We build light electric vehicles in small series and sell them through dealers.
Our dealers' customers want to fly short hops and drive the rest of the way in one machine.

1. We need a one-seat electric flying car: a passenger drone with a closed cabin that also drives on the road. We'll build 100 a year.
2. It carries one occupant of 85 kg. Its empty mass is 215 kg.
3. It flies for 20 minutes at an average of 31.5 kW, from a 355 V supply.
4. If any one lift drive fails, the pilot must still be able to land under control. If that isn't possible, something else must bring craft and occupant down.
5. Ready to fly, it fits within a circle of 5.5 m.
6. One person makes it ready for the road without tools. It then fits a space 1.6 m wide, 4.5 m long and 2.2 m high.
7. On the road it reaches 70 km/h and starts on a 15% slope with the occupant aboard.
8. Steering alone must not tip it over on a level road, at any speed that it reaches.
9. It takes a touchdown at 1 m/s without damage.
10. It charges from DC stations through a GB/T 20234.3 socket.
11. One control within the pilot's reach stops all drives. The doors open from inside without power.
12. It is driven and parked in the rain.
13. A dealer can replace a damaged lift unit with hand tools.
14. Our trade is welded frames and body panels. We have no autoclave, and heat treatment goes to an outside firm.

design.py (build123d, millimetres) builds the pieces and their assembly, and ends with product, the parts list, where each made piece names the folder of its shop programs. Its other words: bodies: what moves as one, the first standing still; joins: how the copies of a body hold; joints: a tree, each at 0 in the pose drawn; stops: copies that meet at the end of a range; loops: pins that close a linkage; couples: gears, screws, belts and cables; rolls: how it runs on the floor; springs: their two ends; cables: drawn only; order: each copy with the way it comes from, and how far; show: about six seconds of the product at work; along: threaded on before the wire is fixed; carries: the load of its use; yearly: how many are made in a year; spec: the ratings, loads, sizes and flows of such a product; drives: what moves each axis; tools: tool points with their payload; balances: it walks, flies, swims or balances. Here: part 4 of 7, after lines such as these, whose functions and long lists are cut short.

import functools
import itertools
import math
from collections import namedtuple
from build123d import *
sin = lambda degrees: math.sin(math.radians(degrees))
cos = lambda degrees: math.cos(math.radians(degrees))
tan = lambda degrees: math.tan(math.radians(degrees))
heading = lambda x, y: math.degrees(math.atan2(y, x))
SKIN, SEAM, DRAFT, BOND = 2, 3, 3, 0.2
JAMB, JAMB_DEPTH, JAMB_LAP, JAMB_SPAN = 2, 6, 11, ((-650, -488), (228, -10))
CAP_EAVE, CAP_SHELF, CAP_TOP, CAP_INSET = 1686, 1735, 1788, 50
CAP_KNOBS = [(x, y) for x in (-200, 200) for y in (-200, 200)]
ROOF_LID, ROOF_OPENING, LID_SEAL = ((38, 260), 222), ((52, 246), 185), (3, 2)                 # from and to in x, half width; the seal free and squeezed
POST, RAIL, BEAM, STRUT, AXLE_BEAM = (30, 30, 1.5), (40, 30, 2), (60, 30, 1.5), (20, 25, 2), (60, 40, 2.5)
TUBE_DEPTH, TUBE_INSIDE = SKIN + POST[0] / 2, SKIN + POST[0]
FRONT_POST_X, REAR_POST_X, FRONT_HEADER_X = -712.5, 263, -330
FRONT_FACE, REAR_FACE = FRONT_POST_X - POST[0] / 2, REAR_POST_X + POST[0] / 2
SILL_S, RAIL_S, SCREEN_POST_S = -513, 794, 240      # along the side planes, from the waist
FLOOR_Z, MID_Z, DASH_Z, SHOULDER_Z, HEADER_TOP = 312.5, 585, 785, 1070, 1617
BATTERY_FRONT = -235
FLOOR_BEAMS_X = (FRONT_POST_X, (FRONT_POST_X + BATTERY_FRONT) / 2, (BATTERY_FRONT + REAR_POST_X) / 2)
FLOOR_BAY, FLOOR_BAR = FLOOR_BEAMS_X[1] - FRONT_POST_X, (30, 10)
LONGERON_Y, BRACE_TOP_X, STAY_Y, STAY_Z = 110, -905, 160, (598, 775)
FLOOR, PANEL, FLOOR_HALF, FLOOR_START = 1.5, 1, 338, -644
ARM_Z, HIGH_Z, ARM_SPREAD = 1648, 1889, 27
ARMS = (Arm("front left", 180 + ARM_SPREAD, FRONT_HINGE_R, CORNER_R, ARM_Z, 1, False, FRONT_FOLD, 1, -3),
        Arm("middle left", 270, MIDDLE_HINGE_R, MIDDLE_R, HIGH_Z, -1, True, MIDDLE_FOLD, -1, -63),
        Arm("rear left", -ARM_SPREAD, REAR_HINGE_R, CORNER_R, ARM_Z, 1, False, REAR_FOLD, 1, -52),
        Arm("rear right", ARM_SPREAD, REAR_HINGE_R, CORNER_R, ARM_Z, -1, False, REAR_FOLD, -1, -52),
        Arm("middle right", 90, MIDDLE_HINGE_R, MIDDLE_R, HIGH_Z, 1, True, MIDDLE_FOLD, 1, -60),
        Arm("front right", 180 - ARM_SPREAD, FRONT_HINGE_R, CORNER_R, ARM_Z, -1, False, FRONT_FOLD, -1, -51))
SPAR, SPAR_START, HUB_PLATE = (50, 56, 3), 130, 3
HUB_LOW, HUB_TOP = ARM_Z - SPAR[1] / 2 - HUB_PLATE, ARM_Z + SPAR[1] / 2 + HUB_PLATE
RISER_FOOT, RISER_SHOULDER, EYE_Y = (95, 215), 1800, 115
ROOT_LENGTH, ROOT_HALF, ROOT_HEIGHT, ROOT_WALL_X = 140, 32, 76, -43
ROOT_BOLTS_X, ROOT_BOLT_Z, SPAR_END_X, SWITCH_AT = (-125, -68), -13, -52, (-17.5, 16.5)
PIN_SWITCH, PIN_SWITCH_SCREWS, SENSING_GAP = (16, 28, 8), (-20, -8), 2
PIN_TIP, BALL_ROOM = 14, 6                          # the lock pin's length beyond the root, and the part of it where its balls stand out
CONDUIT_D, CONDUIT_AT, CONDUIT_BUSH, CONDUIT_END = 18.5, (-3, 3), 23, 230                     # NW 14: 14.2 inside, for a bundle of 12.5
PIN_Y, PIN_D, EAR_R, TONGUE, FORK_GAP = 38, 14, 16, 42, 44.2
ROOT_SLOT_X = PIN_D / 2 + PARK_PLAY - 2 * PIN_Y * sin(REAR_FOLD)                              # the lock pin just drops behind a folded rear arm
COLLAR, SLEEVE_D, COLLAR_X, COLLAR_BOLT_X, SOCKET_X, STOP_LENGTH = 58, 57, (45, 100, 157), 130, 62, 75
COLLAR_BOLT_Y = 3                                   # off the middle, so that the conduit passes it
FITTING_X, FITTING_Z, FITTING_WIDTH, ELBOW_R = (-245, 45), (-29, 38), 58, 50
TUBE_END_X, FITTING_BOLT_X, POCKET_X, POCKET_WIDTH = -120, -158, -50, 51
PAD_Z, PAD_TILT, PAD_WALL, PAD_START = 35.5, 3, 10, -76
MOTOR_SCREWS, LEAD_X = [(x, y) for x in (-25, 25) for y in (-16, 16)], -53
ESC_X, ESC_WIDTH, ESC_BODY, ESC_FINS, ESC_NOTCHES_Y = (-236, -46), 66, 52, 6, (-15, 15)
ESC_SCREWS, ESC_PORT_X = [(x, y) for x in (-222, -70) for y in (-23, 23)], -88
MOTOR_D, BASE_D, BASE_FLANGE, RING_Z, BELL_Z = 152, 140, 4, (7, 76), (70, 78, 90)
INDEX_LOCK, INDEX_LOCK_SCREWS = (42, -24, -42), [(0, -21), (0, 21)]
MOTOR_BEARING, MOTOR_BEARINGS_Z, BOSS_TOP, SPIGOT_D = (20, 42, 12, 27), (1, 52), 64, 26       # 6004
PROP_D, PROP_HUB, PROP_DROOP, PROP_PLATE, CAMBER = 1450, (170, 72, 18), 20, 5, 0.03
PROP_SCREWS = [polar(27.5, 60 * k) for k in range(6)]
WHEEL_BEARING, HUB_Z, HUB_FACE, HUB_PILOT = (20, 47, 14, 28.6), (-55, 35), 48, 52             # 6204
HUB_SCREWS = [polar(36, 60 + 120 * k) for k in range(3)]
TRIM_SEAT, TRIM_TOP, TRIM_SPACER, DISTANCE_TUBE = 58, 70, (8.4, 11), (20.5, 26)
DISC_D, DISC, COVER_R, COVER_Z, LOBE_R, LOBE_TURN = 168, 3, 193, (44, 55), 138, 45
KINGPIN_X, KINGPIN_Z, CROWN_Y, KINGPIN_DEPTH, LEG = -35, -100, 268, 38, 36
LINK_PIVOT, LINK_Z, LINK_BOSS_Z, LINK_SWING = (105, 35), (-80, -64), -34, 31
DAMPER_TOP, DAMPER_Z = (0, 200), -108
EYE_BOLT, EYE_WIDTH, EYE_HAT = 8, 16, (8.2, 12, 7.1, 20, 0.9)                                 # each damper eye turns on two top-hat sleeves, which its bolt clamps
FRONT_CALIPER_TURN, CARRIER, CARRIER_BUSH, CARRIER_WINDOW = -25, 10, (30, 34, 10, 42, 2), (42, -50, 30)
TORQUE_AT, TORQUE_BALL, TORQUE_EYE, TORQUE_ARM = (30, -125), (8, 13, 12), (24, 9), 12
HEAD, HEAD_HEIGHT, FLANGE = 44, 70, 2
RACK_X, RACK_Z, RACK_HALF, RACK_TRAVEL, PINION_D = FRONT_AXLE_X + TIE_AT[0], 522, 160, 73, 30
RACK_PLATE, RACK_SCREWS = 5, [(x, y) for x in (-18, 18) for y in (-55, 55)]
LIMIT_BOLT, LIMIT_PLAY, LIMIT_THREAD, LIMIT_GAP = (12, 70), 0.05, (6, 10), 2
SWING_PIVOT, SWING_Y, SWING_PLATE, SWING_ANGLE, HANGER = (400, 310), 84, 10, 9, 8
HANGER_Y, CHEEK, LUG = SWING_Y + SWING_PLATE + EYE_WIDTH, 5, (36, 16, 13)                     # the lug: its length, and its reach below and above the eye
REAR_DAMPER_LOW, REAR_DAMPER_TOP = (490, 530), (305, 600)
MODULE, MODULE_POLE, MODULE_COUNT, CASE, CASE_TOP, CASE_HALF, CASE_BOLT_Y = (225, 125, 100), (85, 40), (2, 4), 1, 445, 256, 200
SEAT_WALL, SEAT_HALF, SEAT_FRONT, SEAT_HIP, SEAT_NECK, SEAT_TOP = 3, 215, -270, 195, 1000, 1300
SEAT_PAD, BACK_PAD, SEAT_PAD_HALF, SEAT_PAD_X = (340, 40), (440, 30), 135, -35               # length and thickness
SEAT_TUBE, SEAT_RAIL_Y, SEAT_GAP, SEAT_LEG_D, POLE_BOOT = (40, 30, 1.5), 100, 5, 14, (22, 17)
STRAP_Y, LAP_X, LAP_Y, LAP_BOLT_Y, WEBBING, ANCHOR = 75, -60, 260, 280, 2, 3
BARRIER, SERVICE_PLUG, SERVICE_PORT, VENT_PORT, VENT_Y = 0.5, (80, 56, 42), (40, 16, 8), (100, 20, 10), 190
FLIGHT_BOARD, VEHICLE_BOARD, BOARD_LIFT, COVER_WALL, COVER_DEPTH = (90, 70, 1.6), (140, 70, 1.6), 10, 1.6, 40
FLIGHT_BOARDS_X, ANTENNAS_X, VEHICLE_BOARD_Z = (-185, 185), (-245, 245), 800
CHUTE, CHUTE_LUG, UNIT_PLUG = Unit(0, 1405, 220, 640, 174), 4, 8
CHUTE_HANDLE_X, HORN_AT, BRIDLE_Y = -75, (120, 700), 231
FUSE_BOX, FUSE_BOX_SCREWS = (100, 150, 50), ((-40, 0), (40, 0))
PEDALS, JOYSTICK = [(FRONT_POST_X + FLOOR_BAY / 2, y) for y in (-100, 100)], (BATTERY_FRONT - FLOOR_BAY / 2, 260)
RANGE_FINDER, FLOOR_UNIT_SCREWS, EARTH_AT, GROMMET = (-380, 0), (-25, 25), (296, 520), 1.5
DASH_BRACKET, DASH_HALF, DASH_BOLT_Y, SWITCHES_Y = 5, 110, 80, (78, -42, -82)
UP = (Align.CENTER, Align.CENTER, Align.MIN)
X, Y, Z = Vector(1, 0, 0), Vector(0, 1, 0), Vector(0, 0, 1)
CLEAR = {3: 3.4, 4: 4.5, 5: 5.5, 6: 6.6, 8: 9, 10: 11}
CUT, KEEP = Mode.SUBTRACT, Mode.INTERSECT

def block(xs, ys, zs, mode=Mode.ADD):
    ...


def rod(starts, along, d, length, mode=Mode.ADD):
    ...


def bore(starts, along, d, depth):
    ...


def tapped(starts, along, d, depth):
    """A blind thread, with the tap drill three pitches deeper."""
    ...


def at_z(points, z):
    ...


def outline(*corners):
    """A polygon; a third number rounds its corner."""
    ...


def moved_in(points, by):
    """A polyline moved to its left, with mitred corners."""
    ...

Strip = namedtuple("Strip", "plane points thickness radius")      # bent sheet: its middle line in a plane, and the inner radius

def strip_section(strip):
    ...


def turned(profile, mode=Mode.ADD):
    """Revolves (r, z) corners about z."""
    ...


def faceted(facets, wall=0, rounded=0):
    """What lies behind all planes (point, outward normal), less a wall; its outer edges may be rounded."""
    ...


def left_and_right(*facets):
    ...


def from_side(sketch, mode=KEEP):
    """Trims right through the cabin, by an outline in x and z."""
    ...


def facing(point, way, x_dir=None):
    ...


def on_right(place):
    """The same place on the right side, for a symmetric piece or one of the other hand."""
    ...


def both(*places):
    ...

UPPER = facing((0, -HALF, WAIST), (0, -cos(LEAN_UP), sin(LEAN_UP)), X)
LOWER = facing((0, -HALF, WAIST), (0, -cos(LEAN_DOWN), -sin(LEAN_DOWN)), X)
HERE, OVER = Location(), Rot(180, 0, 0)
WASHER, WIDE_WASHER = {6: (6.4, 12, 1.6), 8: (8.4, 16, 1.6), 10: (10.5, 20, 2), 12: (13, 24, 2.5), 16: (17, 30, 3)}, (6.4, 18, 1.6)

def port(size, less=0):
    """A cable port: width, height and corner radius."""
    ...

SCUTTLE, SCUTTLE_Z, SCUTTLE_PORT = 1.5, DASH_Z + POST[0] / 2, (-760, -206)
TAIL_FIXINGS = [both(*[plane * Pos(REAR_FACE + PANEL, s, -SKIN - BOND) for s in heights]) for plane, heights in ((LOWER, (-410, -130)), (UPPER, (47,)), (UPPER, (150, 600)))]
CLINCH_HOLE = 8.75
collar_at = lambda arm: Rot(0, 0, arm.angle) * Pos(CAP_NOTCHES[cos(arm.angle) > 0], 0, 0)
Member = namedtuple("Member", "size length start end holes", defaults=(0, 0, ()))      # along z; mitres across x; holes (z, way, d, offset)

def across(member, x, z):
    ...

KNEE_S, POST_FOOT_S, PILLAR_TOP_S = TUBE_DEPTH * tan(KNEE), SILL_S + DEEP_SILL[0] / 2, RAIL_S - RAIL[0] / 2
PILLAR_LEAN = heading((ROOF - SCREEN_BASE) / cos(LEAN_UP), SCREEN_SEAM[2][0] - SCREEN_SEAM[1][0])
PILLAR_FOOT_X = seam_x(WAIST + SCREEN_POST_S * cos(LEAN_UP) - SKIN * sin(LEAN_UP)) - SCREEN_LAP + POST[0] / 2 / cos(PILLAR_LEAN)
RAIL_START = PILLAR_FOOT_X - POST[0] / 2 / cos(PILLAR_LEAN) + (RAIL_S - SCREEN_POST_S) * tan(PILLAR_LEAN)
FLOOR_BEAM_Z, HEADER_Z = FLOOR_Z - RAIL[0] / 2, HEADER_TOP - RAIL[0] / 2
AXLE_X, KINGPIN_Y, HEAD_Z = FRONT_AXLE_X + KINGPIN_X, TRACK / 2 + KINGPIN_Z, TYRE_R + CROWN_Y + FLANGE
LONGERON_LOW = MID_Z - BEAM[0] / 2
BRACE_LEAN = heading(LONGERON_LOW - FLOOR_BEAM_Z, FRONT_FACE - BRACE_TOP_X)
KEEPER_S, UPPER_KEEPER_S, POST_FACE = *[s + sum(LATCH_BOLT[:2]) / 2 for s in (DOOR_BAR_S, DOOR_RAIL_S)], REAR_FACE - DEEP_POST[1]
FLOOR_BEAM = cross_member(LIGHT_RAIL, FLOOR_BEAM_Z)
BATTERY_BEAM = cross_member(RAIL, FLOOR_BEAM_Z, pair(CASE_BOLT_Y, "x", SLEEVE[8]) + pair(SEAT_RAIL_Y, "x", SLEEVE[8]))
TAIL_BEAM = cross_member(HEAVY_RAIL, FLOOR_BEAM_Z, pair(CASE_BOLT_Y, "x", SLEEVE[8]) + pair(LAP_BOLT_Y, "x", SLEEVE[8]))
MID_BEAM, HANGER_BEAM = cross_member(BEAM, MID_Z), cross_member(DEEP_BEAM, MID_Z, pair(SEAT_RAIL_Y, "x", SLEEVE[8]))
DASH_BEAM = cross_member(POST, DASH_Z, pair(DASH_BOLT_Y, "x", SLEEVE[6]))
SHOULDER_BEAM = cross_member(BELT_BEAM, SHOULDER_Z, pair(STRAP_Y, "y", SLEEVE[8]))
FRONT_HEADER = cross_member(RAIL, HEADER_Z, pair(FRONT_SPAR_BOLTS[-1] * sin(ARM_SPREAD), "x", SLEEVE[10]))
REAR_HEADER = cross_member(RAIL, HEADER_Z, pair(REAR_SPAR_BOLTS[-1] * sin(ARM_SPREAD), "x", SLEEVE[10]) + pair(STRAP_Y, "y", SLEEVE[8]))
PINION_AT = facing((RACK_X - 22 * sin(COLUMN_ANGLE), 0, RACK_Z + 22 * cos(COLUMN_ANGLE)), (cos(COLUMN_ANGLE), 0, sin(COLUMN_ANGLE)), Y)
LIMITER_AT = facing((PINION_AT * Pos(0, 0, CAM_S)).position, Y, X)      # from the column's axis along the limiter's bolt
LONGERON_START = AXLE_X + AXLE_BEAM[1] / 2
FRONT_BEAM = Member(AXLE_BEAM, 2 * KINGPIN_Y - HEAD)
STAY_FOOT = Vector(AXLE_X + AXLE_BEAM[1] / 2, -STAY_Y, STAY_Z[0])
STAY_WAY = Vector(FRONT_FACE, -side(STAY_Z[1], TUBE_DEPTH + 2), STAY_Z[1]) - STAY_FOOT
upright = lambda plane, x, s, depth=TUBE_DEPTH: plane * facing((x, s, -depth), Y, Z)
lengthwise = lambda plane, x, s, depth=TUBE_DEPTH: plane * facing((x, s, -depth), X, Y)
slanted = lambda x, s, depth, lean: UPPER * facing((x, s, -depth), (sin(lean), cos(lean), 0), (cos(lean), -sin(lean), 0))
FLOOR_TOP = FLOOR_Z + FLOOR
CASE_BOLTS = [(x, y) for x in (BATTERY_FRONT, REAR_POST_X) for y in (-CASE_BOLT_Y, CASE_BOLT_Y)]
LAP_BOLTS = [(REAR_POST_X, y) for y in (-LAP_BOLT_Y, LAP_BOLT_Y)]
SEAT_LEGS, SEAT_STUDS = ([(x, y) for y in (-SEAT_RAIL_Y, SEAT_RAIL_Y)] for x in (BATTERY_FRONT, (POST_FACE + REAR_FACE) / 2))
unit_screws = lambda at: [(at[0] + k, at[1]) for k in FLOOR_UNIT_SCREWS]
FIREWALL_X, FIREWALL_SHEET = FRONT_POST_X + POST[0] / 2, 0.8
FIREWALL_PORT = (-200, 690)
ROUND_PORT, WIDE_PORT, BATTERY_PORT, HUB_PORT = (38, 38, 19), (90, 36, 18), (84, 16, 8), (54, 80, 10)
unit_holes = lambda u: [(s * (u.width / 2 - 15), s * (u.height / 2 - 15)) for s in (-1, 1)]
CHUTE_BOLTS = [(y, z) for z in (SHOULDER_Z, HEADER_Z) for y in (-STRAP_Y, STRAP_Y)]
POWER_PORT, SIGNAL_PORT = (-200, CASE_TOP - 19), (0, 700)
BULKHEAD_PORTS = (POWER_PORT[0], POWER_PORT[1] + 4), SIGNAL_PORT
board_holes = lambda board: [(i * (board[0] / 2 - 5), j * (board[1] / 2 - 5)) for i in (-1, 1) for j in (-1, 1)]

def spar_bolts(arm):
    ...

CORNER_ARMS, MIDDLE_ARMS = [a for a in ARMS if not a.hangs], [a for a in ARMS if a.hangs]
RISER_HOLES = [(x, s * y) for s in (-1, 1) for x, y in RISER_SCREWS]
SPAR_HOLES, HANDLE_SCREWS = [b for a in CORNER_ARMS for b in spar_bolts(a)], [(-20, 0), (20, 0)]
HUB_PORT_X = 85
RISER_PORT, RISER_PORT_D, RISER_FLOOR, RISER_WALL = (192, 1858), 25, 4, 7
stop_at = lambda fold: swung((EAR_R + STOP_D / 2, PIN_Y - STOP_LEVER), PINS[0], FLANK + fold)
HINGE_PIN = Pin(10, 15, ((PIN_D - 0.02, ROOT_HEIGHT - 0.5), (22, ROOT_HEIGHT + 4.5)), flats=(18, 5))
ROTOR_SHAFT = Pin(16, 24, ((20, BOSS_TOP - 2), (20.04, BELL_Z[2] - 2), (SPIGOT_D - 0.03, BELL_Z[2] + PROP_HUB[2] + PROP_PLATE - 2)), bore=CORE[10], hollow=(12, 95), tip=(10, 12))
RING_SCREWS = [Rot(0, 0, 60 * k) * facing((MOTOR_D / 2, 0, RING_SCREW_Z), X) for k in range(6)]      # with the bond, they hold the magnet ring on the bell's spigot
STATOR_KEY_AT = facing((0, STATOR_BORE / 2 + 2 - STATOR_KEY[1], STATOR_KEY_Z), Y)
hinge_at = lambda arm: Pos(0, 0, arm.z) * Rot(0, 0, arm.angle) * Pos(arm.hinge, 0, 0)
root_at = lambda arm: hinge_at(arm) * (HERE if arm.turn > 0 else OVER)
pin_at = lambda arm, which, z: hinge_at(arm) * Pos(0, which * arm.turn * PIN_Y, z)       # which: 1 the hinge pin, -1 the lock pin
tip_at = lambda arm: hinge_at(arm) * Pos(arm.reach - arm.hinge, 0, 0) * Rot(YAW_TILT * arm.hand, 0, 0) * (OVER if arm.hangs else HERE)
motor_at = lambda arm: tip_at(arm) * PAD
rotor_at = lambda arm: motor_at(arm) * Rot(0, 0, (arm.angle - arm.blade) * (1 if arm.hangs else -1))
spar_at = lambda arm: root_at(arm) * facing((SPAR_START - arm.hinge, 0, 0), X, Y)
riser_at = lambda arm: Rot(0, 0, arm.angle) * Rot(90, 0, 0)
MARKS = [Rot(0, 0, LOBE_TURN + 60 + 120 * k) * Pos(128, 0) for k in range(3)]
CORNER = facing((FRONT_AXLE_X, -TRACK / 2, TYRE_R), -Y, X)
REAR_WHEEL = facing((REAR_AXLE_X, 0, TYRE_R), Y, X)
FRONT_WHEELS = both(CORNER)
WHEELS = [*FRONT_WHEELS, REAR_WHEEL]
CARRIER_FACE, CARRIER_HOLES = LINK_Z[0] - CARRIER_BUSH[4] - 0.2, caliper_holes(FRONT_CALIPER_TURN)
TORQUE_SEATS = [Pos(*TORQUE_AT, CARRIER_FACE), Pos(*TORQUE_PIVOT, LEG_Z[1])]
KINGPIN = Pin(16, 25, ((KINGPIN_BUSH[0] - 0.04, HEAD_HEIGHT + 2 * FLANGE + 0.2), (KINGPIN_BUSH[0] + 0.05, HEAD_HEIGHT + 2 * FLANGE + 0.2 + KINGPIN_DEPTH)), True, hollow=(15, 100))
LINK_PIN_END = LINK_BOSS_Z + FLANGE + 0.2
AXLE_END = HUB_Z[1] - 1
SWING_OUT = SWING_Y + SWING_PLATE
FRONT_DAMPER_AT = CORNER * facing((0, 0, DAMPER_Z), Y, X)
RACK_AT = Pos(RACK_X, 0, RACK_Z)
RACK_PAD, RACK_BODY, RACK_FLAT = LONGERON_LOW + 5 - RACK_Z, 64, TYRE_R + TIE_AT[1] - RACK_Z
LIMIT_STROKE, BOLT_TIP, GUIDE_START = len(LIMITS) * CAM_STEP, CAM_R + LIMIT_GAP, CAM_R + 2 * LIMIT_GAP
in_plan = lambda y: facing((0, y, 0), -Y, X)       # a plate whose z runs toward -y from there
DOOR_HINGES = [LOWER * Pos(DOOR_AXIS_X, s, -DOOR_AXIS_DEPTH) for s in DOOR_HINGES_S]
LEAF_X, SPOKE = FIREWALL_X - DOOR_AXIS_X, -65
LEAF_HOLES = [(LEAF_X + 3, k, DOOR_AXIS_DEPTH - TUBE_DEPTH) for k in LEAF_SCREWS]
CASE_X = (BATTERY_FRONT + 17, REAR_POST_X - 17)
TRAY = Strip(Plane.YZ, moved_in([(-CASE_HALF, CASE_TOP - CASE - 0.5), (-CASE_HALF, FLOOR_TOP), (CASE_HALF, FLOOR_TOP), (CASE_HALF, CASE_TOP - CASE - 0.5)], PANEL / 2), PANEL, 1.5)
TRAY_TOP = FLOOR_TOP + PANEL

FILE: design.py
LID = Strip(Plane.XZ, [(BATTERY_FRONT - 14, TRAY_TOP + CASE / 2), (CASE_X[0], TRAY_TOP + CASE / 2), (CASE_X[0], CASE_TOP - CASE / 2), (CASE_X[1], CASE_TOP - CASE / 2),
                       (CASE_X[1], TRAY_TOP + CASE / 2), (REAR_POST_X + 14, TRAY_TOP + CASE / 2)], CASE, 1.5)
# the right string's modules are turned round, so that all poles keep off the lane to the gland
MODULES = [Pos(sum(CASE_X) / 2 + (i - 0.5) * (MODULE[0] + 2), (j - 1.5) * (MODULE[1] + 1), TRAY_TOP) * Rot(0, 0, 180 * (j > 1)) for i in range(MODULE_COUNT[0]) for j in range(MODULE_COUNT[1])]
SERVICE_Y, SERVICE_SCREWS = SERVICE_PLUG[0] / 2 + 2, [(-31, 0), (31, 0)]
SERVICE_PLUGS = [facing((CASE_X[0] - CASE / 2, s * SERVICE_Y, POWER_PORT[1]), -X, -Y) for s in (-1, 1)]
MAINS, FEED, PHASE, BUS, WIRE, HOSE = 9.5, 6, 5.5, 4, 3, 5      # diameters: 25 mm2, 6 mm2, 6 mm2, CAN with 12 V, 0.5 mm2 cores, brake hose
GLAND_WAYS = ((-18, MAINS), (-2, MAINS), (14, MAINS), (30, MAINS), (-32, BUS))
POLE_Z, WAYS_Y = TRAY_TOP + MODULE[2] + 5 + MAINS / 2, [POWER_PORT[0] + y for y, _ in GLAND_WAYS]
POLES = [Vector(m.X + end * MODULE_POLE[0], m.Y - math.copysign(MODULE_POLE[1], m.Y), POLE_Z) for j in range(MODULE_COUNT[1]) for i, end in ((1, 1), (1, -1), (0, 1), (0, -1))[::(-1) ** j]
         for m in [MODULES[i * MODULE_COUNT[1] + j].position]]


def pole_lead(k):
    """The corners of the lead from a pole: to the next module, to the service plug, or ahead of the other poles to its way in the gland."""
    pole, string, place = POLES[k], k // 8, k % 8
    if place in (1, 2, 5, 6):
        return [pole, POLES[k + (1 if place % 2 else -1)]]
    if place in (3, 4):
        inside = (SERVICE_PLUGS[string] * Pos(10 if place == 3 else -10, 0, -CASE - 3)).position
        return [pole, *[Vector(pole.X + 8, inside.Y, inside.Z)] * (abs(pole.Y - inside.Y) > 40), inside]
    n = (0, 7, 8, 15).index(k)
    way, lane = WAYS_Y[3 - n], pole.X - 12 - 14 * n
    ahead = [Vector(lane, pole.Y - 35, POLE_Z), Vector(lane, way, POWER_PORT[1])] if n else [Vector(pole.X + 10, way, POWER_PORT[1])]
    return [pole, *ahead]


def make_battery_tray():
    with BuildPart() as p:
        extrude(Pos(CASE_X[0] + 3, 0, 0) * strip_section(TRAY), CASE_X[1] - CASE_X[0] - 6, dir=X)
        block((LID.points[0][0], LID.points[-1][0]), (8 - CASE_HALF, CASE_HALF - 8), (FLOOR_TOP, TRAY_TOP))
        bore(at_z(CASE_BOLTS + SEAT_LEGS, FLOOR_TOP), Z, CLEAR[8], PANEL)
    return p.part


def make_battery_lid():
    """Its flanges lie in sealant; nothing rests on it."""
    with BuildPart() as p:
        extrude(strip_section(LID), CASE_HALF, both=True)
        bore(at_z(CASE_BOLTS + SEAT_LEGS, FLOOR_Z), Z, CLEAR[8], 10)
        with BuildSketch(Plane.YZ.offset(CASE_X[1] - 3)):
            with Locations(POWER_PORT):
                add(port(BATTERY_PORT))
            with Locations((VENT_Y, POWER_PORT[1])):
                add(port(VENT_PORT))
        extrude(amount=6, mode=CUT)
        with BuildSketch(*SERVICE_PLUGS):
            add(port(SERVICE_PORT))
            with Locations(*SERVICE_SCREWS):
                Circle(CLEAR[5] / 2)
        extrude(amount=-CASE, mode=CUT)
    return p.part


def make_battery_seal():
    """Silicone foam along the edge of one of the tray's walls, drawn free: the lid squeezes it by a third."""
    (front, rear), top = CASE_X, CASE_TOP - CASE
    arch = lambda inset, r: outline((front + CASE / 2 + inset, TRAY_TOP), (rear - CASE / 2 - inset, TRAY_TOP), (rear - CASE / 2 - inset, top - inset, r), (front + CASE / 2 + inset, top - inset, r))
    with BuildPart() as p:
        extrude(Plane.XZ * (arch(-1.4, 3) - arch(3.2, 1)), 4.5, both=True)
    return p.part


def make_fire_barrier():
    """Mica under the lid, between the poles and the seat."""
    with BuildPart() as p:
        block((CASE_X[0] + 5, CASE_X[1] - 5), (11 - CASE_HALF, CASE_HALF - 11), (0, -BARRIER))
    return p.part


def make_battery_gland():
    """A rubber block that seals round each cable."""
    with BuildPart() as p:
        extrude(port(BATTERY_PORT), -CASE - 3)
        extrude(port(BATTERY_PORT, -2 * GROMMET), GROMMET)
        for y, d in GLAND_WAYS:
            bore([(y, 0, GROMMET)], -Z, d, 10)
    return p.part


def make_battery_vent():
    """A duct with a burst membrane: gas from a failed cell leaves through the bulkhead, and out of the open tail."""
    with BuildPart() as p:
        extrude(port(VENT_PORT), CASE_X[1] - CASE - REAR_FACE - PANEL)
        extrude(port(VENT_PORT, -5), 2)
        extrude(Pos(0, 0, 1.5) * port(VENT_PORT, 2), -50, mode=CUT)
    return p.part


def make_service_plug():
    """In the middle of a string, with its fuse; pulled, it splits the string before the lid is lifted."""
    width, height, depth = SERVICE_PLUG
    with BuildPart() as p:
        block((-width / 2, width / 2), (14 - height, 14), (0, depth - 14))
        fillet(p.edges().filter_by(Axis.Z), 6)
        block((-28, 28), (22 - height, 6), (0, depth))
        extrude(port(SERVICE_PORT, 0.2), -CASE - 3)
        bore(at_z(SERVICE_SCREWS, 0), Z, 5, 12)
    return p.part


def make_module():
    with BuildPart() as p:
        Box(*MODULE, align=UP)
        fillet(p.edges().filter_by(Axis.Z), 5)
        rod([(s * MODULE_POLE[0], MODULE_POLE[1], MODULE[2]) for s in (-1, 1)], Z, 14, 5)
    return p.part


def make_pole_boot():
    """Rubber, pushed over pole and lug; the lead leaves along x."""
    d, height = POLE_BOOT
    with BuildPart() as p:
        turned([(6.9, 0), (d / 2, 0), (d / 2, height, 3), (0, height), (0, height - 2), (6.9, height - 2)])
        block((0, d), (-6, 6), (0, height - 2), CUT)
    return p.part


def make_module_pad():
    with BuildPart() as p:
        Box(50, 2 * CASE_HALF - 24, CASE_TOP - CASE - BARRIER - TRAY_TOP - MODULE[2], align=UP)
    return p.part


def make_clinch_nut():
    with BuildPart() as p:
        rod([(0, 0, 0)], Z, 11.1, 4.1)
        rod([(0, 0, -0.9)], Z, CLINCH_HOLE, 0.9)
        Hole(3)
    return p.part


# two rails bridge the battery: each stands on a leg over the battery beam and hangs by a stud from the hanger beam. At 10 g they bear 160 MPa and sag 4, clear of the lid
SEAT_Z, SEAT_RAIL_START = CASE_TOP + SEAT_GAP + SEAT_TUBE[1], BATTERY_FRONT - 15
SEAT_RAIL = Member(SEAT_TUBE, SEAT_STUDS[0][0] + 15 - SEAT_RAIL_START, holes=tuple((x - SEAT_RAIL_START, "y", SEAT_LEG_D, 0) for x in (BATTERY_FRONT, SEAT_STUDS[0][0])))
SEAT_LEG, SEAT_STUD, SEAT_THREADS = SEAT_Z - TRAY_TOP - CASE, LONGERON_LOW - SEAT_Z + SEAT_TUBE[1], {8: 22, 6: 12}


def make_seat_leg():
    with BuildPart() as p:
        Cylinder(SEAT_LEG_D / 2, SEAT_LEG, align=UP)
        tapped([(0, 0, 0)], Z, 8, SEAT_THREADS[8])
        tapped([(0, 0, SEAT_LEG)], -Z, 6, SEAT_THREADS[6])
    return p.part


def make_seat_stud():
    with BuildPart() as p:
        Cylinder(SEAT_LEG_D / 2, SEAT_STUD, align=UP)
        tapped([(0, 0, SEAT_STUD)], -Z, 8, SEAT_THREADS[8])
    return p.part


SEAT_BACK = REAR_POST_X - POST[0] / 2
SEAT_LINE = [(SEAT_FRONT, SEAT_Z), (SEAT_HIP, SEAT_Z), (SEAT_BACK, SEAT_NECK), (SEAT_BACK, SEAT_TOP)]
SEAT_LEAN = heading(SEAT_NECK - SEAT_Z, SEAT_BACK - SEAT_HIP)
SEAT_RIM = heading(SEAT_TOP - SEAT_Z, SEAT_BACK - SEAT_FRONT)
SEAT_PULL = Vector(cos(SEAT_RIM), 0, -sin(SEAT_RIM))
SEAT_AT = facing((SEAT_FRONT, 0, SEAT_Z), SEAT_PULL, Y)


@functools.cache
def seat_body(wall=0):
    """The room inside the seat's outer face."""
    hip = Vector(SEAT_HIP, 0, SEAT_Z)
    facets = [(hip, -Z), (hip, (cos(SEAT_LEAN), 0, -sin(SEAT_LEAN))), ((SEAT_BACK, 0, 0), X), (SEAT_AT.position - SEAT_PULL * (45 + 2 * wall), -SEAT_PULL),
              *left_and_right((tuple(hip + Y * SEAT_HALF), tuple(Y + SEAT_PULL * tan(5))))]
    with BuildPart() as p:
        add(faceted(facets, wall))
        open_side = p.faces().sort_by(Axis((0, 0, 0), SEAT_PULL))[0].edges()
        fillet([e for e in p.edges().filter_by(Axis.Y) if e not in open_side], 60 - wall)
        open_side = p.faces().sort_by(Axis((0, 0, 0), SEAT_PULL))[0].edges()
        fillet([e for e in p.edges() if abs(e.center().Y) > 100 and e not in open_side], 30 - wall)
    return p.part


BOLSTER = 110
BOLSTER_ENDS = (SEAT_FRONT + BOLSTER * tan(SEAT_RIM) - 8, SEAT_Z + BOLSTER), (SEAT_BACK - BOLSTER, SEAT_TOP - BOLSTER / tan(SEAT_RIM) + 12)


def seat_outline():
    """From the side: the bolsters stand off the pan and the back."""
    inner = moved_in([(SEAT_FRONT - 100, SEAT_Z), *SEAT_LINE[1:-1], (SEAT_BACK, SEAT_TOP + 100)], BOLSTER)
    return outline(inner[0], (SEAT_FRONT - 100, SEAT_Z - 20), (SEAT_BACK + 20, SEAT_Z - 20), (SEAT_BACK + 20, SEAT_TOP + 100), inner[3], inner[2], (*inner[1], 100))


def make_seat_shell():
    with BuildPart() as p:
        add(seat_body())
        add(seat_body(SEAT_WALL), mode=CUT)
        split(bisect_by=Plane(SEAT_AT))
        from_side(seat_outline())
        bore(at_z(SEAT_LEGS, SEAT_Z), Z, CLEAR[6] + 0.4, 10)
        bore([(SEAT_BACK, s * STRAP_Y, SHOULDER_Z) for s in (-1, 1)], -X, CLEAR[8], 10)
    return p.part


PAN_PAD_AT = Pos(SEAT_PAD_X, 0, SEAT_Z + SEAT_WALL)
BACK_PAD_AT = facing((SEAT_HIP, 0, SEAT_Z), (-cos(SEAT_LEAN), 0, sin(SEAT_LEAN)), (sin(SEAT_LEAN), 0, cos(SEAT_LEAN))) * Pos(290, 0, SEAT_WALL)


def make_seat_pad(length, thickness):
    with BuildPart() as p:
        with BuildSketch():
            RectangleRounded(length, 2 * SEAT_PAD_HALF, 30)
        extrude(amount=thickness)
    return p.part


def make_harness():
    """Four-point, lying on the pads; the lap belt passes over the bolsters and back to the frame. Each strap is looped through a steel anchor and sewn; the loops aren't drawn."""
    t, top, rim = WEBBING, SEAT_Z + SEAT_WALL + SEAT_PAD[1], SEAT_Z + BOLSTER + 1
    on_pad = lambda s: tuple((BACK_PAD_AT * Pos(s, 0, BACK_PAD[1])).position)[::2]
    shoulder = [(LAP_X, top), (SEAT_HIP - 45, top), on_pad(-220), on_pad(225), (SEAT_BACK - SEAT_WALL - ANCHOR, SHOULDER_Z - 38), (SEAT_BACK - SEAT_WALL - ANCHOR, SHOULDER_Z - 14)]
    half = [(LAP_Y + t, rim), (SEAT_HALF + 5, rim), (SEAT_PAD_HALF + 1, top)]
    lap = [*[(-y, z) for y, z in half], *half[::-1]]
    leg = outline((LAP_X - 24, rim + t), (LAP_X - 24, rim - 24), (REAR_POST_X - 48, FLOOR_TOP + 16), (REAR_POST_X - 22, FLOOR_TOP + 54), (LAP_X + 24, rim + t))
    with BuildPart() as p:
        extrude(Plane.YZ.offset(LAP_X) * outline(*lap, *moved_in(lap, t)[::-1]), 24, both=True)
        for s in (-1, 1):
            extrude(Plane.XZ.offset(s * STRAP_Y) * outline(*shoulder, *moved_in(shoulder, t)[::-1]), 22, both=True)
            extrude(Plane.XZ.offset(s * (LAP_Y + t / 2)) * leg, t / 2, both=True)
        rod([(LAP_X, 0, top)], Z, 64, 14)
    return p.part


def make_lap_anchor():
    """The left one, about its bolt: a foot, and an upright with the belt's slot."""
    wall = LAP_BOLT_Y - LAP_Y - WEBBING
    with BuildPart() as p:
        extrude(Plane.XZ.offset(-wall) * outline((-20, 0), (14, 0), (14, 20), (-26, 66, 6), (-60, 16, 6)), ANCHOR)
        extrude(outline((-20, wall), (-14, -14, 6), (14, -14, 6), (14, wall)), ANCHOR, dir=Z)
        with BuildSketch(Plane.XZ.offset(-wall)):
            with Locations((-36, 35)):
                SlotOverall(48, 5, rotation=56)
        extrude(amount=ANCHOR, mode=CUT)
        bore([(0, 0, 0)], Z, CLEAR[8], ANCHOR)
    return p.part


def make_shoulder_anchor():
    with BuildPart() as p:
        with BuildSketch():
            add(outline((-30, -36, 5), (30, -36, 5), (30, -14, 8), (10, 14, 10), (-10, 14, 10), (-30, -14, 8)))
            with Locations((0, -24)):
                SlotOverall(48, 5, mode=CUT)
            Circle(CLEAR[8] / 2, mode=CUT)
        extrude(amount=ANCHOR)
    return p.part


BULKHEAD_AT = facing((REAR_FACE, 0, 0), X, Y)
behind = lambda unit: BULKHEAD_AT * Pos(unit.y, unit.z, PANEL)


def make_unit(unit, fins=0):
    """A sealed box on the bulkhead, with a row of sockets above and below."""
    with BuildPart() as p:
        Box(unit.width, unit.height, unit.depth - 10 * bool(fins), align=UP)
        fillet(p.edges().filter_by(Axis.Z), 8)
        if fins:
            with Locations((0, 0, unit.depth - 5)), GridLocations((unit.width - 30) / (fins - 1), 0, fins, 1):
                Box(3, unit.height, 10)
        block((-unit.width / 2 + 20, unit.width / 2 - 20), (-unit.height / 2 - UNIT_PLUG, unit.height / 2 + UNIT_PLUG), (6, 30))
        bore(at_z(unit_holes(unit), 0), Z, 5, 12)
    return p.part


def make_parachute():
    """An upright canister with its rocket; its mouth stands under the hatch."""
    with BuildPart() as p:
        Box(CHUTE.width, CHUTE.height, CHUTE.depth, align=UP)
        fillet(p.edges().filter_by(Axis.Y).group_by(Axis.Z)[-1], 60)
        for y in (-STRAP_Y, STRAP_Y):
            block((y - 18, y + 18), (SHOULDER_Z - CHUTE.z - 14, 0), (0, CHUTE_LUG))
        bore([(y, z - CHUTE.z, 0) for y, z in CHUTE_BOLTS[:2]], Z, CLEAR[8], CHUTE_LUG)
        bore([(y, z - CHUTE.z, 0) for y, z in CHUTE_BOLTS[2:]], Z, 8, 18)
    return p.part


def make_chute_handle():
    """A T-handle in its holder over the pilot. The first 10 of its pull work its two switches, which stop the rotors; at 60 its Bowden cable fires the rocket, without power."""
    with BuildPart() as p:
        block((-30, 30), (-12, 12), (0, 18))
        rod([(0, 0, 18)], Z, 10, 28)
        rod([(0, -40, 48)], Y, 16, 80)
        bore(at_z(HANDLE_SCREWS, 0), Z, 5, 12)
    return p.part


def make_horn():
    with BuildPart() as p:
        turned([(0, 0), (14, 0), (14, 14), (33, 20), (33, 30, 3), (0, 34)])
        bore([(0, 0, 0)], Z, 6, 12)
    return p.part


def make_fuse_box():
    with BuildPart() as p:
        Box(*FUSE_BOX, align=UP)
        fillet(p.edges().filter_by(Axis.Z), 10)
        bore(at_z(FUSE_BOX_SCREWS, 0), Z, 5, 12)
    return p.part


def make_board(board):
    with BuildPart() as p:
        with BuildSketch():
            RectangleRounded(*board[:2], 3)
            with Locations(*board_holes(board)):
                Circle(1.6, mode=CUT)
        extrude(amount=board[2])
    return p.part


BOARD_TOP, COVER_SEAT = BOARD_LIFT + FLIGHT_BOARD[2], 4


def make_board_cover(board, at, width):
    """The board's screws hold it by four posts; the leads leave by a notch in the wall at that point."""
    size = [v + 7 for v in board[:2]]
    with BuildPart() as p:
        with BuildSketch(Plane.XY.offset(1)):
            RectangleRounded(*[v + 2 * COVER_WALL for v in size], 6)
        extrude(amount=COVER_DEPTH - 1)
        with BuildSketch():
            RectangleRounded(*size, 6 - COVER_WALL)
            with Locations(at):
                Rectangle(*((12, width) if at[0] else (width, 12)))
        extrude(amount=COVER_DEPTH - COVER_WALL, mode=CUT)
        rod(at_z(board_holes(board), BOARD_TOP), Z, 8.8, COVER_DEPTH - BOARD_TOP)
        bore(at_z(board_holes(board), BOARD_TOP), Z, CLEAR[3], COVER_SEAT)
        bore(at_z(board_holes(board), BOARD_TOP + COVER_SEAT), Z, 6.2, COVER_DEPTH)
    return p.part


FLIGHT_COVER, VEHICLE_COVER = (FLIGHT_BOARD, (FLIGHT_BOARD[0] / 2 + 3, 0), 28), (VEHICLE_BOARD, (0, -VEHICLE_BOARD[1] / 2 - 3), 116)


def make_board_mount():
    """M3 inside at both ends."""
    with BuildPart() as p:
        Cylinder(3.5, BOARD_LIFT, align=UP)
        Hole(1.5)
    return p.part


def make_antenna():
    with BuildPart() as p:
        turned([(0, 0), (25, 0), (25, 14, 6), (0, 14)])
    return p.part


BRAKE_OUTLET = Pos(PEDALS[0][0] - 60, PEDALS[0][1], FLOOR_TOP + 22)


def make_pedal(master_cylinder=False):
    """The brake pedal's tandem cylinder has one circuit for the front wheels and one for the rear."""
    with BuildPart() as p:
        if master_cylinder:
            rod([(-60, 0, 22)], X, 24, 30)
            rod([(-50, 0, 22), (-24, 0, 22)], Z, 20, 40)
            block((-15, 35), (-50, -25), (0, 36))      # the parking pedal, which pulls a cable and stays down on its ratchet
            extrude(Plane.XZ.offset(44) * outline((12, 36), (24, 36), (12, 110), (2, 108)), 4, both=True)
            extrude(Plane.XZ.offset(58) * outline((10, 84), (20, 87), (10, 122), (0, 119)), 18, both=True)
        block((-35, 35), (-25, 25), (0, 40))
        extrude(Plane.XZ * outline((5, 40), (20, 40), (-25, 150), (-36, 146)), 8, both=True)
        extrude(Plane.XZ * outline((-4, 90), (8, 94), (-25, 176), (-37, 172)), 35, both=True)
        bore(at_z(unit_screws((0, 0)), 0), Z, 5, 12)
    return p.part


def make_joystick():
    with BuildPart() as p:
        Box(70, 60, 230, align=UP)
        fillet(p.edges().filter_by(Axis.Z), 10)
        turned([(0, 230), (26, 230), (9, 262), (9, 275), (18, 285, 10), (20, 375, 14), (0, 375)])
        bore(at_z(unit_screws((0, 0)), 0), Z, 5, 12)
    return p.part


def make_range_finder():
    with BuildPart() as p:
        Box(70, 30, 24, align=UP)
        rod([(-12, 0, 24), (12, 0, 24)], Z, 18, 6)
        bore(at_z(unit_screws((0, 0)), 0), Z, 5, 12)
    return p.part


# ================================================================ where the copies stand
per_arm = lambda places: [p for arm in ARMS for p in places(arm)]
per_corner = lambda *places: both(*[CORNER * p for p in places])
spots = lambda points, z, turn=HERE: [Pos(x, y, z) * turn for x, y in points]
on = lambda bases, places: [base * p for base in bases for p in places]
beyond = lambda places, grip: [p * Pos(0, 0, -grip) * OVER for p in places]       # the nuts of these screws
SIDES = (-1, 1)
FRONT_ARMS, REAR_ARMS = ([a for a in CORNER_ARMS if s * cos(a.angle) > 0] for s in SIDES)
HUB_STACK, PROP_TOP = HUB_TOP - HUB_LOW, BELL_Z[2] + PROP_HUB[2]
KINGPIN_TOP, TIE_Z = CROWN_Y + KINGPIN.steps[0][1], RACK_Z + RACK_FLAT
FRONT_BEAM_Z = HEAD_Z + HEAD_HEIGHT - AXLE_BEAM[0] / 2
BRACKETS_AT = [f for panel in TAIL_FIXINGS for f in panel]
BOARDS_AT = [*[Pos(x, 0, HUB_TOP - HUB_PLATE) * Rot(0, 0, 180 * (x > 0)) * OVER for x in FLIGHT_BOARDS_X], facing((REAR_FACE, 0, VEHICLE_BOARD_Z), -X, -Y)]
BOARD_SIZES, BOARD_WALLS, FORE_AND_AFT = (FLIGHT_BOARD, FLIGHT_BOARD, VEHICLE_BOARD), (HUB_PLATE, HUB_PLATE, PANEL), [HERE, Rot(0, 0, 180)]
BOARD_SCREWS_AT = [on([at], spots(board_holes(board), 0)) for at, board in zip(BOARDS_AT, BOARD_SIZES)]
PIN_SWITCHES = [hinge_at(a) * Pos(0, 0, -ROOT_HEIGHT / 2) * Rot(0, 0, 180 * (a.turn < 0)) for a in ARMS]
prop_at = lambda arm: rotor_at(arm) * (Pos(0, 0, PROP_TOP) * OVER if arm.hangs else Pos(0, 0, BELL_Z[2]))
crosswise = lambda point, y: facing((point[0], y, point[1]), Y * math.copysign(1, y), X)       # z points out of the vehicle
flat_pair = lambda place: [place, on_right(place) * OVER]       # a flat piece about its middle, which is turned over for the right side
eye_sleeves = lambda *eyes: [eye * turn * Pos(0, 0, EYE_HAT[2]) for eye in eyes for turn in (HERE, OVER)]
# the rear dampers' clevises: the eye, and how far their outer and inner faces lie from the middle
CLEVISES = ((REAR_DAMPER_TOP, HANGER_Y + HANGER, SWING_OUT - CHEEK), (REAR_DAMPER_LOW, HANGER_Y + CHEEK, SWING_Y))
tube_name = lambda arm: f"{arm.name.capitalize()} arm tube"

AT = {name: [HERE] for name in ("Nose", "Windscreen", "Light strip", "Left arch liner", "Right arch liner", "Scuttle", "Left door pane", "Right door pane", "Left door lining", "Right door lining",
                                "Left side glass", "Right side glass", "Left sill", "Right sill", "Left door seal", "Right door seal", "Upper tail", "Waist band", "Lower tail", "Tail lamp",
                                "Roof cap", "Hatch", "Brow", "Keel", "Chin", "Chin back", "Firewall", "Dash bracket", "Mudguard", "Belt case", "Battery tray", "Battery lid", "Seat shell", "Harness")}
AT |= {
    # frame
    "Sill tube": both(lengthwise(LOWER, FRONT_FACE, SILL_S)),
    "Roof rail": both(lengthwise(UPPER, RAIL_START, RAIL_S)),
    "Hinge post": both(upright(LOWER, FRONT_POST_X, POST_FOOT_S)),
    "Rear post": both(upright(LOWER, (POST_FACE + REAR_FACE) / 2, POST_FOOT_S)),
    "Screen post": both(upright(UPPER, FRONT_POST_X, KNEE_S)),
    "Rear pillar": both(upright(UPPER, (POST_FACE + REAR_FACE) / 2, KNEE_S)),
    "Screen pillar": both(slanted(PILLAR_FOOT_X, SCREEN_POST_S, TUBE_DEPTH, PILLAR_LEAN)),
    "Floor beam": [across(FLOOR_BEAM, x, FLOOR_BEAM_Z) for x in FLOOR_BEAMS_X],
    "Battery beam": [across(BATTERY_BEAM, BATTERY_FRONT, FLOOR_BEAM_Z)],
    "Tail beam": [across(TAIL_BEAM, REAR_POST_X, FLOOR_BEAM_Z)],
    "Floor bar": spots([*PEDALS, JOYSTICK], FLOOR_Z - FLOOR_BAR[1]),
    "Middle beam": [across(MID_BEAM, FRONT_POST_X, MID_Z)],
    "Hanger beam": [across(HANGER_BEAM, (POST_FACE + REAR_FACE) / 2, MID_Z)],
    "Dash beam": [across(DASH_BEAM, FRONT_POST_X, DASH_Z)],
    "Shoulder beam": [across(SHOULDER_BEAM, REAR_POST_X, SHOULDER_Z)],
    "Front header": [across(FRONT_HEADER, FRONT_HEADER_X, HEADER_Z)],
    "Rear header": [across(REAR_HEADER, REAR_POST_X, HEADER_Z)],
    **{name: [facing((LONGERON_START, s * LONGERON_Y, MID_Z), X, Z)] for name, s in zip(("Longeron", "Guide longeron"), SIDES)},
    "Limit guide": [LIMITER_AT * Pos(0, 0, GUIDE_START)],
    "Jamb": flat_pair(LOWER * Pos(0, 0, -JAMB_DEPTH - JAMB / 2)),
    "Post bush": both(*on(DOOR_HINGES, [facing((LEAF_X, y, z), -X) for _, y, z in LEAF_HOLES])),
    "Brace": both(facing((FRONT_FACE, -LONGERON_Y, FLOOR_BEAM_Z), (-sin(BRACE_LEAN), 0, cos(BRACE_LEAN)), (cos(BRACE_LEAN), 0, sin(BRACE_LEAN)))),
    "Axle beam": [across(FRONT_BEAM, AXLE_X, FRONT_BEAM_Z)],
    "Nose stay": both(facing(STAY_FOOT, STAY_WAY, STAY_WAY.cross(STAY_WAY.cross(X)))),
    "Steering head": both(Pos(AXLE_X, -KINGPIN_Y, HEAD_Z)),
    "Rack plate": [Pos(RACK_X, 0, RACK_Z + RACK_PAD) * Rot(0, 0, turn) for turn in (0, 180)],
    "Hanger": [in_plan(-HANGER_Y), in_plan(HANGER_Y + HANGER)],
    "Hanger cheek": [in_plan(CHEEK - SWING_OUT), in_plan(SWING_OUT)],
    "Hanger sleeve": spots(SEAT_STUDS, LONGERON_LOW),
    "Header sleeve": spots([spar_bolts(a)[-1] for a in FRONT_ARMS + REAR_ARMS], HEADER_TOP - RAIL[0]),
    "Battery sleeve": spots(CASE_BOLTS + LAP_BOLTS + SEAT_LEGS, FLOOR_Z - RAIL[0]),
    "Dash sleeve": spots([(FRONT_POST_X, s * DASH_BOLT_Y) for s in SIDES], SCUTTLE_Z - POST[0]),
    "Strap sleeve": [facing((SEAT_BACK, y, z), X) for y, z in CHUTE_BOLTS],
    "Floor": [Pos(0, 0, FLOOR_Z)],
    "Bulkhead": [BULKHEAD_AT],
    "Bulkhead grommet": on([BULKHEAD_AT], spots(BULKHEAD_PORTS, PANEL)),
    "Firewall grommet": [facing((FIREWALL_X + FIREWALL_SHEET, *FIREWALL_PORT), X)],
    "Horn": [facing((FIREWALL_X, *HORN_AT), -X)],
    "Horn screw": [facing((FIREWALL_X + FIREWALL_SHEET, *HORN_AT), X)],
    "Earth screw": both(crosswise(EARTH_AT, -HANGER_Y - HANGER)),
    # roof hub
    "Lower hub plate": [Pos(0, 0, HUB_LOW)],
    "Upper hub plate": [Pos(0, 0, HUB_TOP - HUB_PLATE)],
    "Front spar": [spar_at(a) for a in FRONT_ARMS],
    "Rear spar": [spar_at(a) for a in REAR_ARMS],
    "Cross spar": [facing((0, -RISER_FOOT[1], ARM_Z), Y, X)],
    "Spar sleeve": spots([b for a in FRONT_ARMS + REAR_ARMS for b in spar_bolts(a)], HUB_LOW + HUB_PLATE),
    "Riser sleeve": spots(RISER_HOLES, HUB_LOW + HUB_PLATE),
    "Root sleeve": [root_at(a) * facing((x, -SPAR[0] / 2, ROOT_BOLT_Z), Y) for a in FRONT_ARMS + REAR_ARMS for x in ROOT_BOLTS_X],
    "Spar collar": [collar_at(a) for a in FRONT_ARMS + REAR_ARMS],
    "Hub grommet": spots([(s * HUB_PORT_X, 0) for s in SIDES], HUB_TOP),
    "Spar bolt": spots([b for a in CORNER_ARMS for b in spar_bolts(a)[:-1]], HUB_TOP),

    "Header bolt": spots([spar_bolts(a)[-1] for a in CORNER_ARMS], HUB_TOP),
    "Left riser": [riser_at(MIDDLE_ARMS[0])],
    "Right riser": [riser_at(MIDDLE_ARMS[1])],
    "Riser cover": [riser_at(a) * Pos(0, 0, z) for a, z in zip(MIDDLE_ARMS, (-SPAR[0] / 2 - PANEL, SPAR[0] / 2))],
    "Riser plug": [riser_at(a) * facing((*RISER_PORT, -a.turn * (SPAR[0] / 2 - RISER_FLOOR)), Z * a.turn) for a in MIDDLE_ARMS],
    **{name: FORE_AND_AFT for name in ("Riser collar", "Roof lid", "Lid seal")},
    "Riser screw": spots(RISER_HOLES, HUB_LOW, OVER),
    "Lifting eye": both(Pos(0, -EYE_Y, RISER_SHOULDER)),
    "Cap pillar": spots(CAP_KNOBS, HUB_TOP),
    "Pillar nut": spots(CAP_KNOBS, HUB_TOP - HUB_PLATE, OVER),
    "Cap knob": spots(CAP_KNOBS, CAP_SHELF + LID_SEAL[1] + SKIN),
    "Fuse box": [Pos(0, 0, HUB_TOP)],
    "Fuse box screw": spots(FUSE_BOX_SCREWS, HUB_TOP - HUB_PLATE, OVER),
    "Antenna": spots([(x, 0) for x in ANTENNAS_X], HUB_TOP),
    "Flight board": on(BOARDS_AT[:2], [Pos(0, 0, BOARD_LIFT)]),
    "Vehicle board": on(BOARDS_AT[2:], [Pos(0, 0, BOARD_LIFT)]),
    "Flight cover": BOARDS_AT[:2],
    "Vehicle cover": BOARDS_AT[2:],
    "Board mount": sum(BOARD_SCREWS_AT, []),
    "Mount screw": [s for seats, wall in zip(BOARD_SCREWS_AT, BOARD_WALLS) for s in beyond(seats, wall)],
    "Board screw": on(sum(BOARD_SCREWS_AT, []), [Pos(0, 0, BOARD_TOP + COVER_SEAT)]),
    "Parachute handle": [Pos(CHUTE_HANDLE_X, 0, HUB_LOW) * OVER],
    "Handle screw": on([Pos(CHUTE_HANDLE_X, 0, HUB_LOW + HUB_PLATE)], spots(HANDLE_SCREWS, 0)),
    # arms
    "Hinge root": [root_at(a) for a in ARMS],
    "Root bolt": per_arm(lambda a: [root_at(a) * facing((x, -ROOT_HALF, ROOT_BOLT_Z), -Y) for x in ROOT_BOLTS_X]),
    "Stop dowel": [root_at(a) * Pos(*stop_at(a.fold), -STOP_LENGTH / 2) for a in ARMS],
    "Lock switch": [root_at(a) * facing((ROOT_SLOT_X - 0.5, *SWITCH_AT), X) for a in ARMS],
    "Pin switch": on(PIN_SWITCHES, [Pos(0, 0, -BALL_ROOM)]),
    "Pin switch spacer": on(PIN_SWITCHES, spots([(0, y) for y in PIN_SWITCH_SCREWS], 0, OVER)),
    "Pin switch screw": on(PIN_SWITCHES, spots([(0, y) for y in PIN_SWITCH_SCREWS], -BALL_ROOM - PIN_SWITCH[2], OVER)),
    "Lanyard screw": on(PIN_SWITCHES, [Pos(0, PIN_SWITCH_SCREWS[1], ROOT_HEIGHT)]),
    "Conduit bush": [root_at(a) * facing((ROOT_WALL_X, *CONDUIT_AT), X) for a in ARMS],
    "Hinge tongue": [root_at(a) for a in ARMS],
    "Hinge bush": per_arm(lambda a: [pin_at(a, 1, TONGUE / 2), pin_at(a, 1, -TONGUE / 2) * OVER]),
    "Hinge pin": [pin_at(a, 1, ROOT_HEIGHT / 2 - HINGE_PIN.steps[0][1]) for a in ARMS],
    "Hinge nut": [pin_at(a, 1, -ROOT_HEIGHT / 2) * OVER for a in ARMS],
    "Lock pin": [pin_at(a, -1, ROOT_HEIGHT / 2) for a in ARMS],
    **{tube_name(a): [hinge_at(a) * Pos(SOCKET_X, 0, 0)] for a in ARMS},
    "Collar bolt": [hinge_at(a) * Pos(COLLAR_BOLT_X, a.turn * COLLAR_BOLT_Y, -SLEEVE_D / 2) * OVER for a in ARMS],
    "Collar washer": [hinge_at(a) * Pos(COLLAR_BOLT_X, a.turn * COLLAR_BOLT_Y, SLEEVE_D / 2) for a in ARMS],
    "Collar nut": [hinge_at(a) * Pos(COLLAR_BOLT_X, a.turn * COLLAR_BOLT_Y, SLEEVE_D / 2 + WASHER[6][2]) for a in ARMS],
    "End fitting": [tip_at(a) for a in ARMS],
    "Fitting bolt": [tip_at(a) * facing((FITTING_BOLT_X, a.turn * FITTING_WIDTH / 2, 0), Y * a.turn) for a in ARMS],
    "Elbow cap": [tip_at(a) for a in ARMS],
    "Motor controller": [tip_at(a) for a in ARMS],
    "Controller screw": on(map(tip_at, ARMS), spots(ESC_SCREWS, FITTING_Z[0] - ESC_BODY, OVER)),
    **{name: [motor_at(a) for a in ARMS] for name in ("Motor base", "Lift stator", "Index lock")},
    "Stator key": [motor_at(a) * STATOR_KEY_AT for a in ARMS],
    "Index lock screw": on(map(motor_at, ARMS), spots(INDEX_LOCK_SCREWS, INDEX_LOCK[2], OVER)),
    "Motor screw, thread lock": on(map(motor_at, ARMS), spots(MOTOR_SCREWS, -PAD_WALL, OVER)),
    **{name: on(map(motor_at, ARMS), [Pos(0, 0, z) for z in MOTOR_BEARINGS_Z]) for name in ("Motor bearing outer ring", "Motor bearing inner ring")},
    "Motor distance tube": [motor_at(a) * Pos(0, 0, MOTOR_BEARINGS_Z[0] + MOTOR_BEARING[2]) for a in ARMS],
    **{name: [rotor_at(a) for a in ARMS] for name in ("Motor bell", "Magnet ring", "Index hub")},
    "Ring screw, thread lock": on(map(rotor_at, ARMS), RING_SCREWS),
    "Rotor shaft": [rotor_at(a) * Pos(0, 0, BELL_Z[2] - ROTOR_SHAFT.steps[1][1]) for a in ARMS],
    "Rotor nut": [rotor_at(a) * Pos(0, 0, MOTOR_BEARINGS_Z[0]) * OVER for a in ARMS],
    "CCW propeller": [prop_at(a) for a in ARMS if a.hand > 0],
    "CW propeller": [prop_at(a) for a in ARMS if a.hand < 0],
    "Clamp plate": [rotor_at(a) * Pos(0, 0, PROP_TOP) for a in ARMS],
    "Propeller screw, thread lock": on(map(rotor_at, ARMS), spots(PROP_SCREWS, PROP_TOP + PROP_PLATE)),
    # wheels
    **{name: WHEELS for name in ("Tyre", "Wheel")},
    **{name: on(WHEELS, [Pos(0, 0, HUB_Z[0]), Pos(0, 0, HUB_Z[1] - WHEEL_BEARING[2])]) for name in ("Wheel bearing outer ring", "Wheel bearing inner ring")},
    "Wheel distance tube": on(WHEELS, [Pos(0, 0, HUB_Z[0] + WHEEL_BEARING[2])]),
    "Brake disc": on(WHEELS, [Pos(0, 0, HUB_Z[0] - DISC)]),
    "Disc screw, thread lock": on(WHEELS, spots(HUB_SCREWS, HUB_Z[0] - DISC, OVER)),
    **{name: FRONT_WHEELS for name in ("Wheel cover", "Hub trim")},
    "Hub screw": on(FRONT_WHEELS, spots(HUB_SCREWS, TRIM_SEAT)) + on([REAR_WHEEL], spots(HUB_SCREWS, TRIM_SEAT + 1)),
    "Trim spacer": on(FRONT_WHEELS, spots(HUB_SCREWS, HUB_FACE)),
    "Hub button": on(FRONT_WHEELS, [Pos(0, 0, TRIM_TOP)]),
    "Reflector": on(FRONT_WHEELS, [m * Pos(0, 0, COVER_Z[1] - SKIN) for m in MARKS]),
    # front corners
    **{f"{hand} {name}": [place] for hand, place in zip(("Left", "Right"), FRONT_WHEELS) for name in ("leg", "link")},
    **{f"{hand} caliper": [place] for hand, place in zip(("Left", "Right"), per_corner(Rot(0, 0, FRONT_CALIPER_TURN)))},
    "Caliper carrier": flat_pair(CORNER * Pos(0, 0, CARRIER_FACE - CARRIER / 2)),
    "Carrier bush": per_corner(Pos(0, 0, CARRIER_FACE)),
    "Torque rod": per_corner(facing((*TORQUE_AT, CARRIER_FACE + WASHER[8][2]), Z, (*LINK_PIVOT, 0))),
    "Torque rod washer": per_corner(*TORQUE_SEATS),
    "Torque rod ball": per_corner(*on(TORQUE_SEATS, [Pos(0, 0, WASHER[8][2])])),
    "Torque rod keeper washer": per_corner(*on(TORQUE_SEATS, [Pos(0, 0, WASHER[8][2] + TORQUE_BALL[2])])),
    "Torque rod screw, thread lock": per_corner(*on(TORQUE_SEATS, [Pos(0, 0, 2 * WASHER[8][2] + TORQUE_BALL[2])])),
    "Kingpin": per_corner(facing((KINGPIN_X, KINGPIN_TOP, KINGPIN_Z), -Y)),
    "Kingpin bush": both(Pos(AXLE_X, -KINGPIN_Y, HEAD_Z) * OVER, Pos(AXLE_X, -KINGPIN_Y, HEAD_Z + HEAD_HEIGHT)),
    "Kingpin washer": per_corner(facing((KINGPIN_X, KINGPIN_TOP, KINGPIN_Z), Y)),
    "Kingpin nut": per_corner(facing((KINGPIN_X, KINGPIN_TOP + WASHER[16][2], KINGPIN_Z), Y)),
    "Link pin": per_corner(Pos(*LINK_PIVOT, LINK_PIN_END) * OVER),
    "Link bush": per_corner(Pos(*LINK_PIVOT, LINK_Z[0]) * OVER, Pos(*LINK_PIVOT, LINK_BOSS_Z)),
    "Link washer": per_corner(Pos(*LINK_PIVOT, LINK_PIN_END)),
    "Link nut": per_corner(Pos(*LINK_PIVOT, LINK_PIN_END + WASHER[12][2])),
    "Front axle": per_corner(Pos(0, 0, AXLE_END) * OVER),
    "Front axle nut": per_corner(Pos(0, 0, HUB_Z[1])),
    "Caliper screw, thread lock": per_corner(*spots(CARRIER_HOLES, CARRIER_FACE - CARRIER, OVER)),
    **{f"Front damper {part}": both(FRONT_DAMPER_AT) for part in ("body", "rod", "spring")},
    "Front eye sleeve": per_corner(*eye_sleeves(*spots([DAMPER_TOP, (0, 0)], DAMPER_Z))),
    "Front eye screw": per_corner(*spots([DAMPER_TOP, (0, 0)], DAMPER_Z - EYE_WIDTH / 2, OVER)),
    # steering
    **{name: [RACK_AT] for name in ("Rack housing", "Rack")},
    "Rack screw, thread lock": on([RACK_AT], spots(RACK_SCREWS, RACK_PAD + RACK_PLATE)),
    **{name: [PINION_AT] for name in ("Pinion", "Steering column", "Limit cam")},
    "Limit bolt": [LIMITER_AT * Pos(0, 0, BOLT_TIP)],
    "Limit actuator rod": [LIMITER_AT * Pos(0, 0, BOLT_TIP + LIMIT_BOLT[1])],
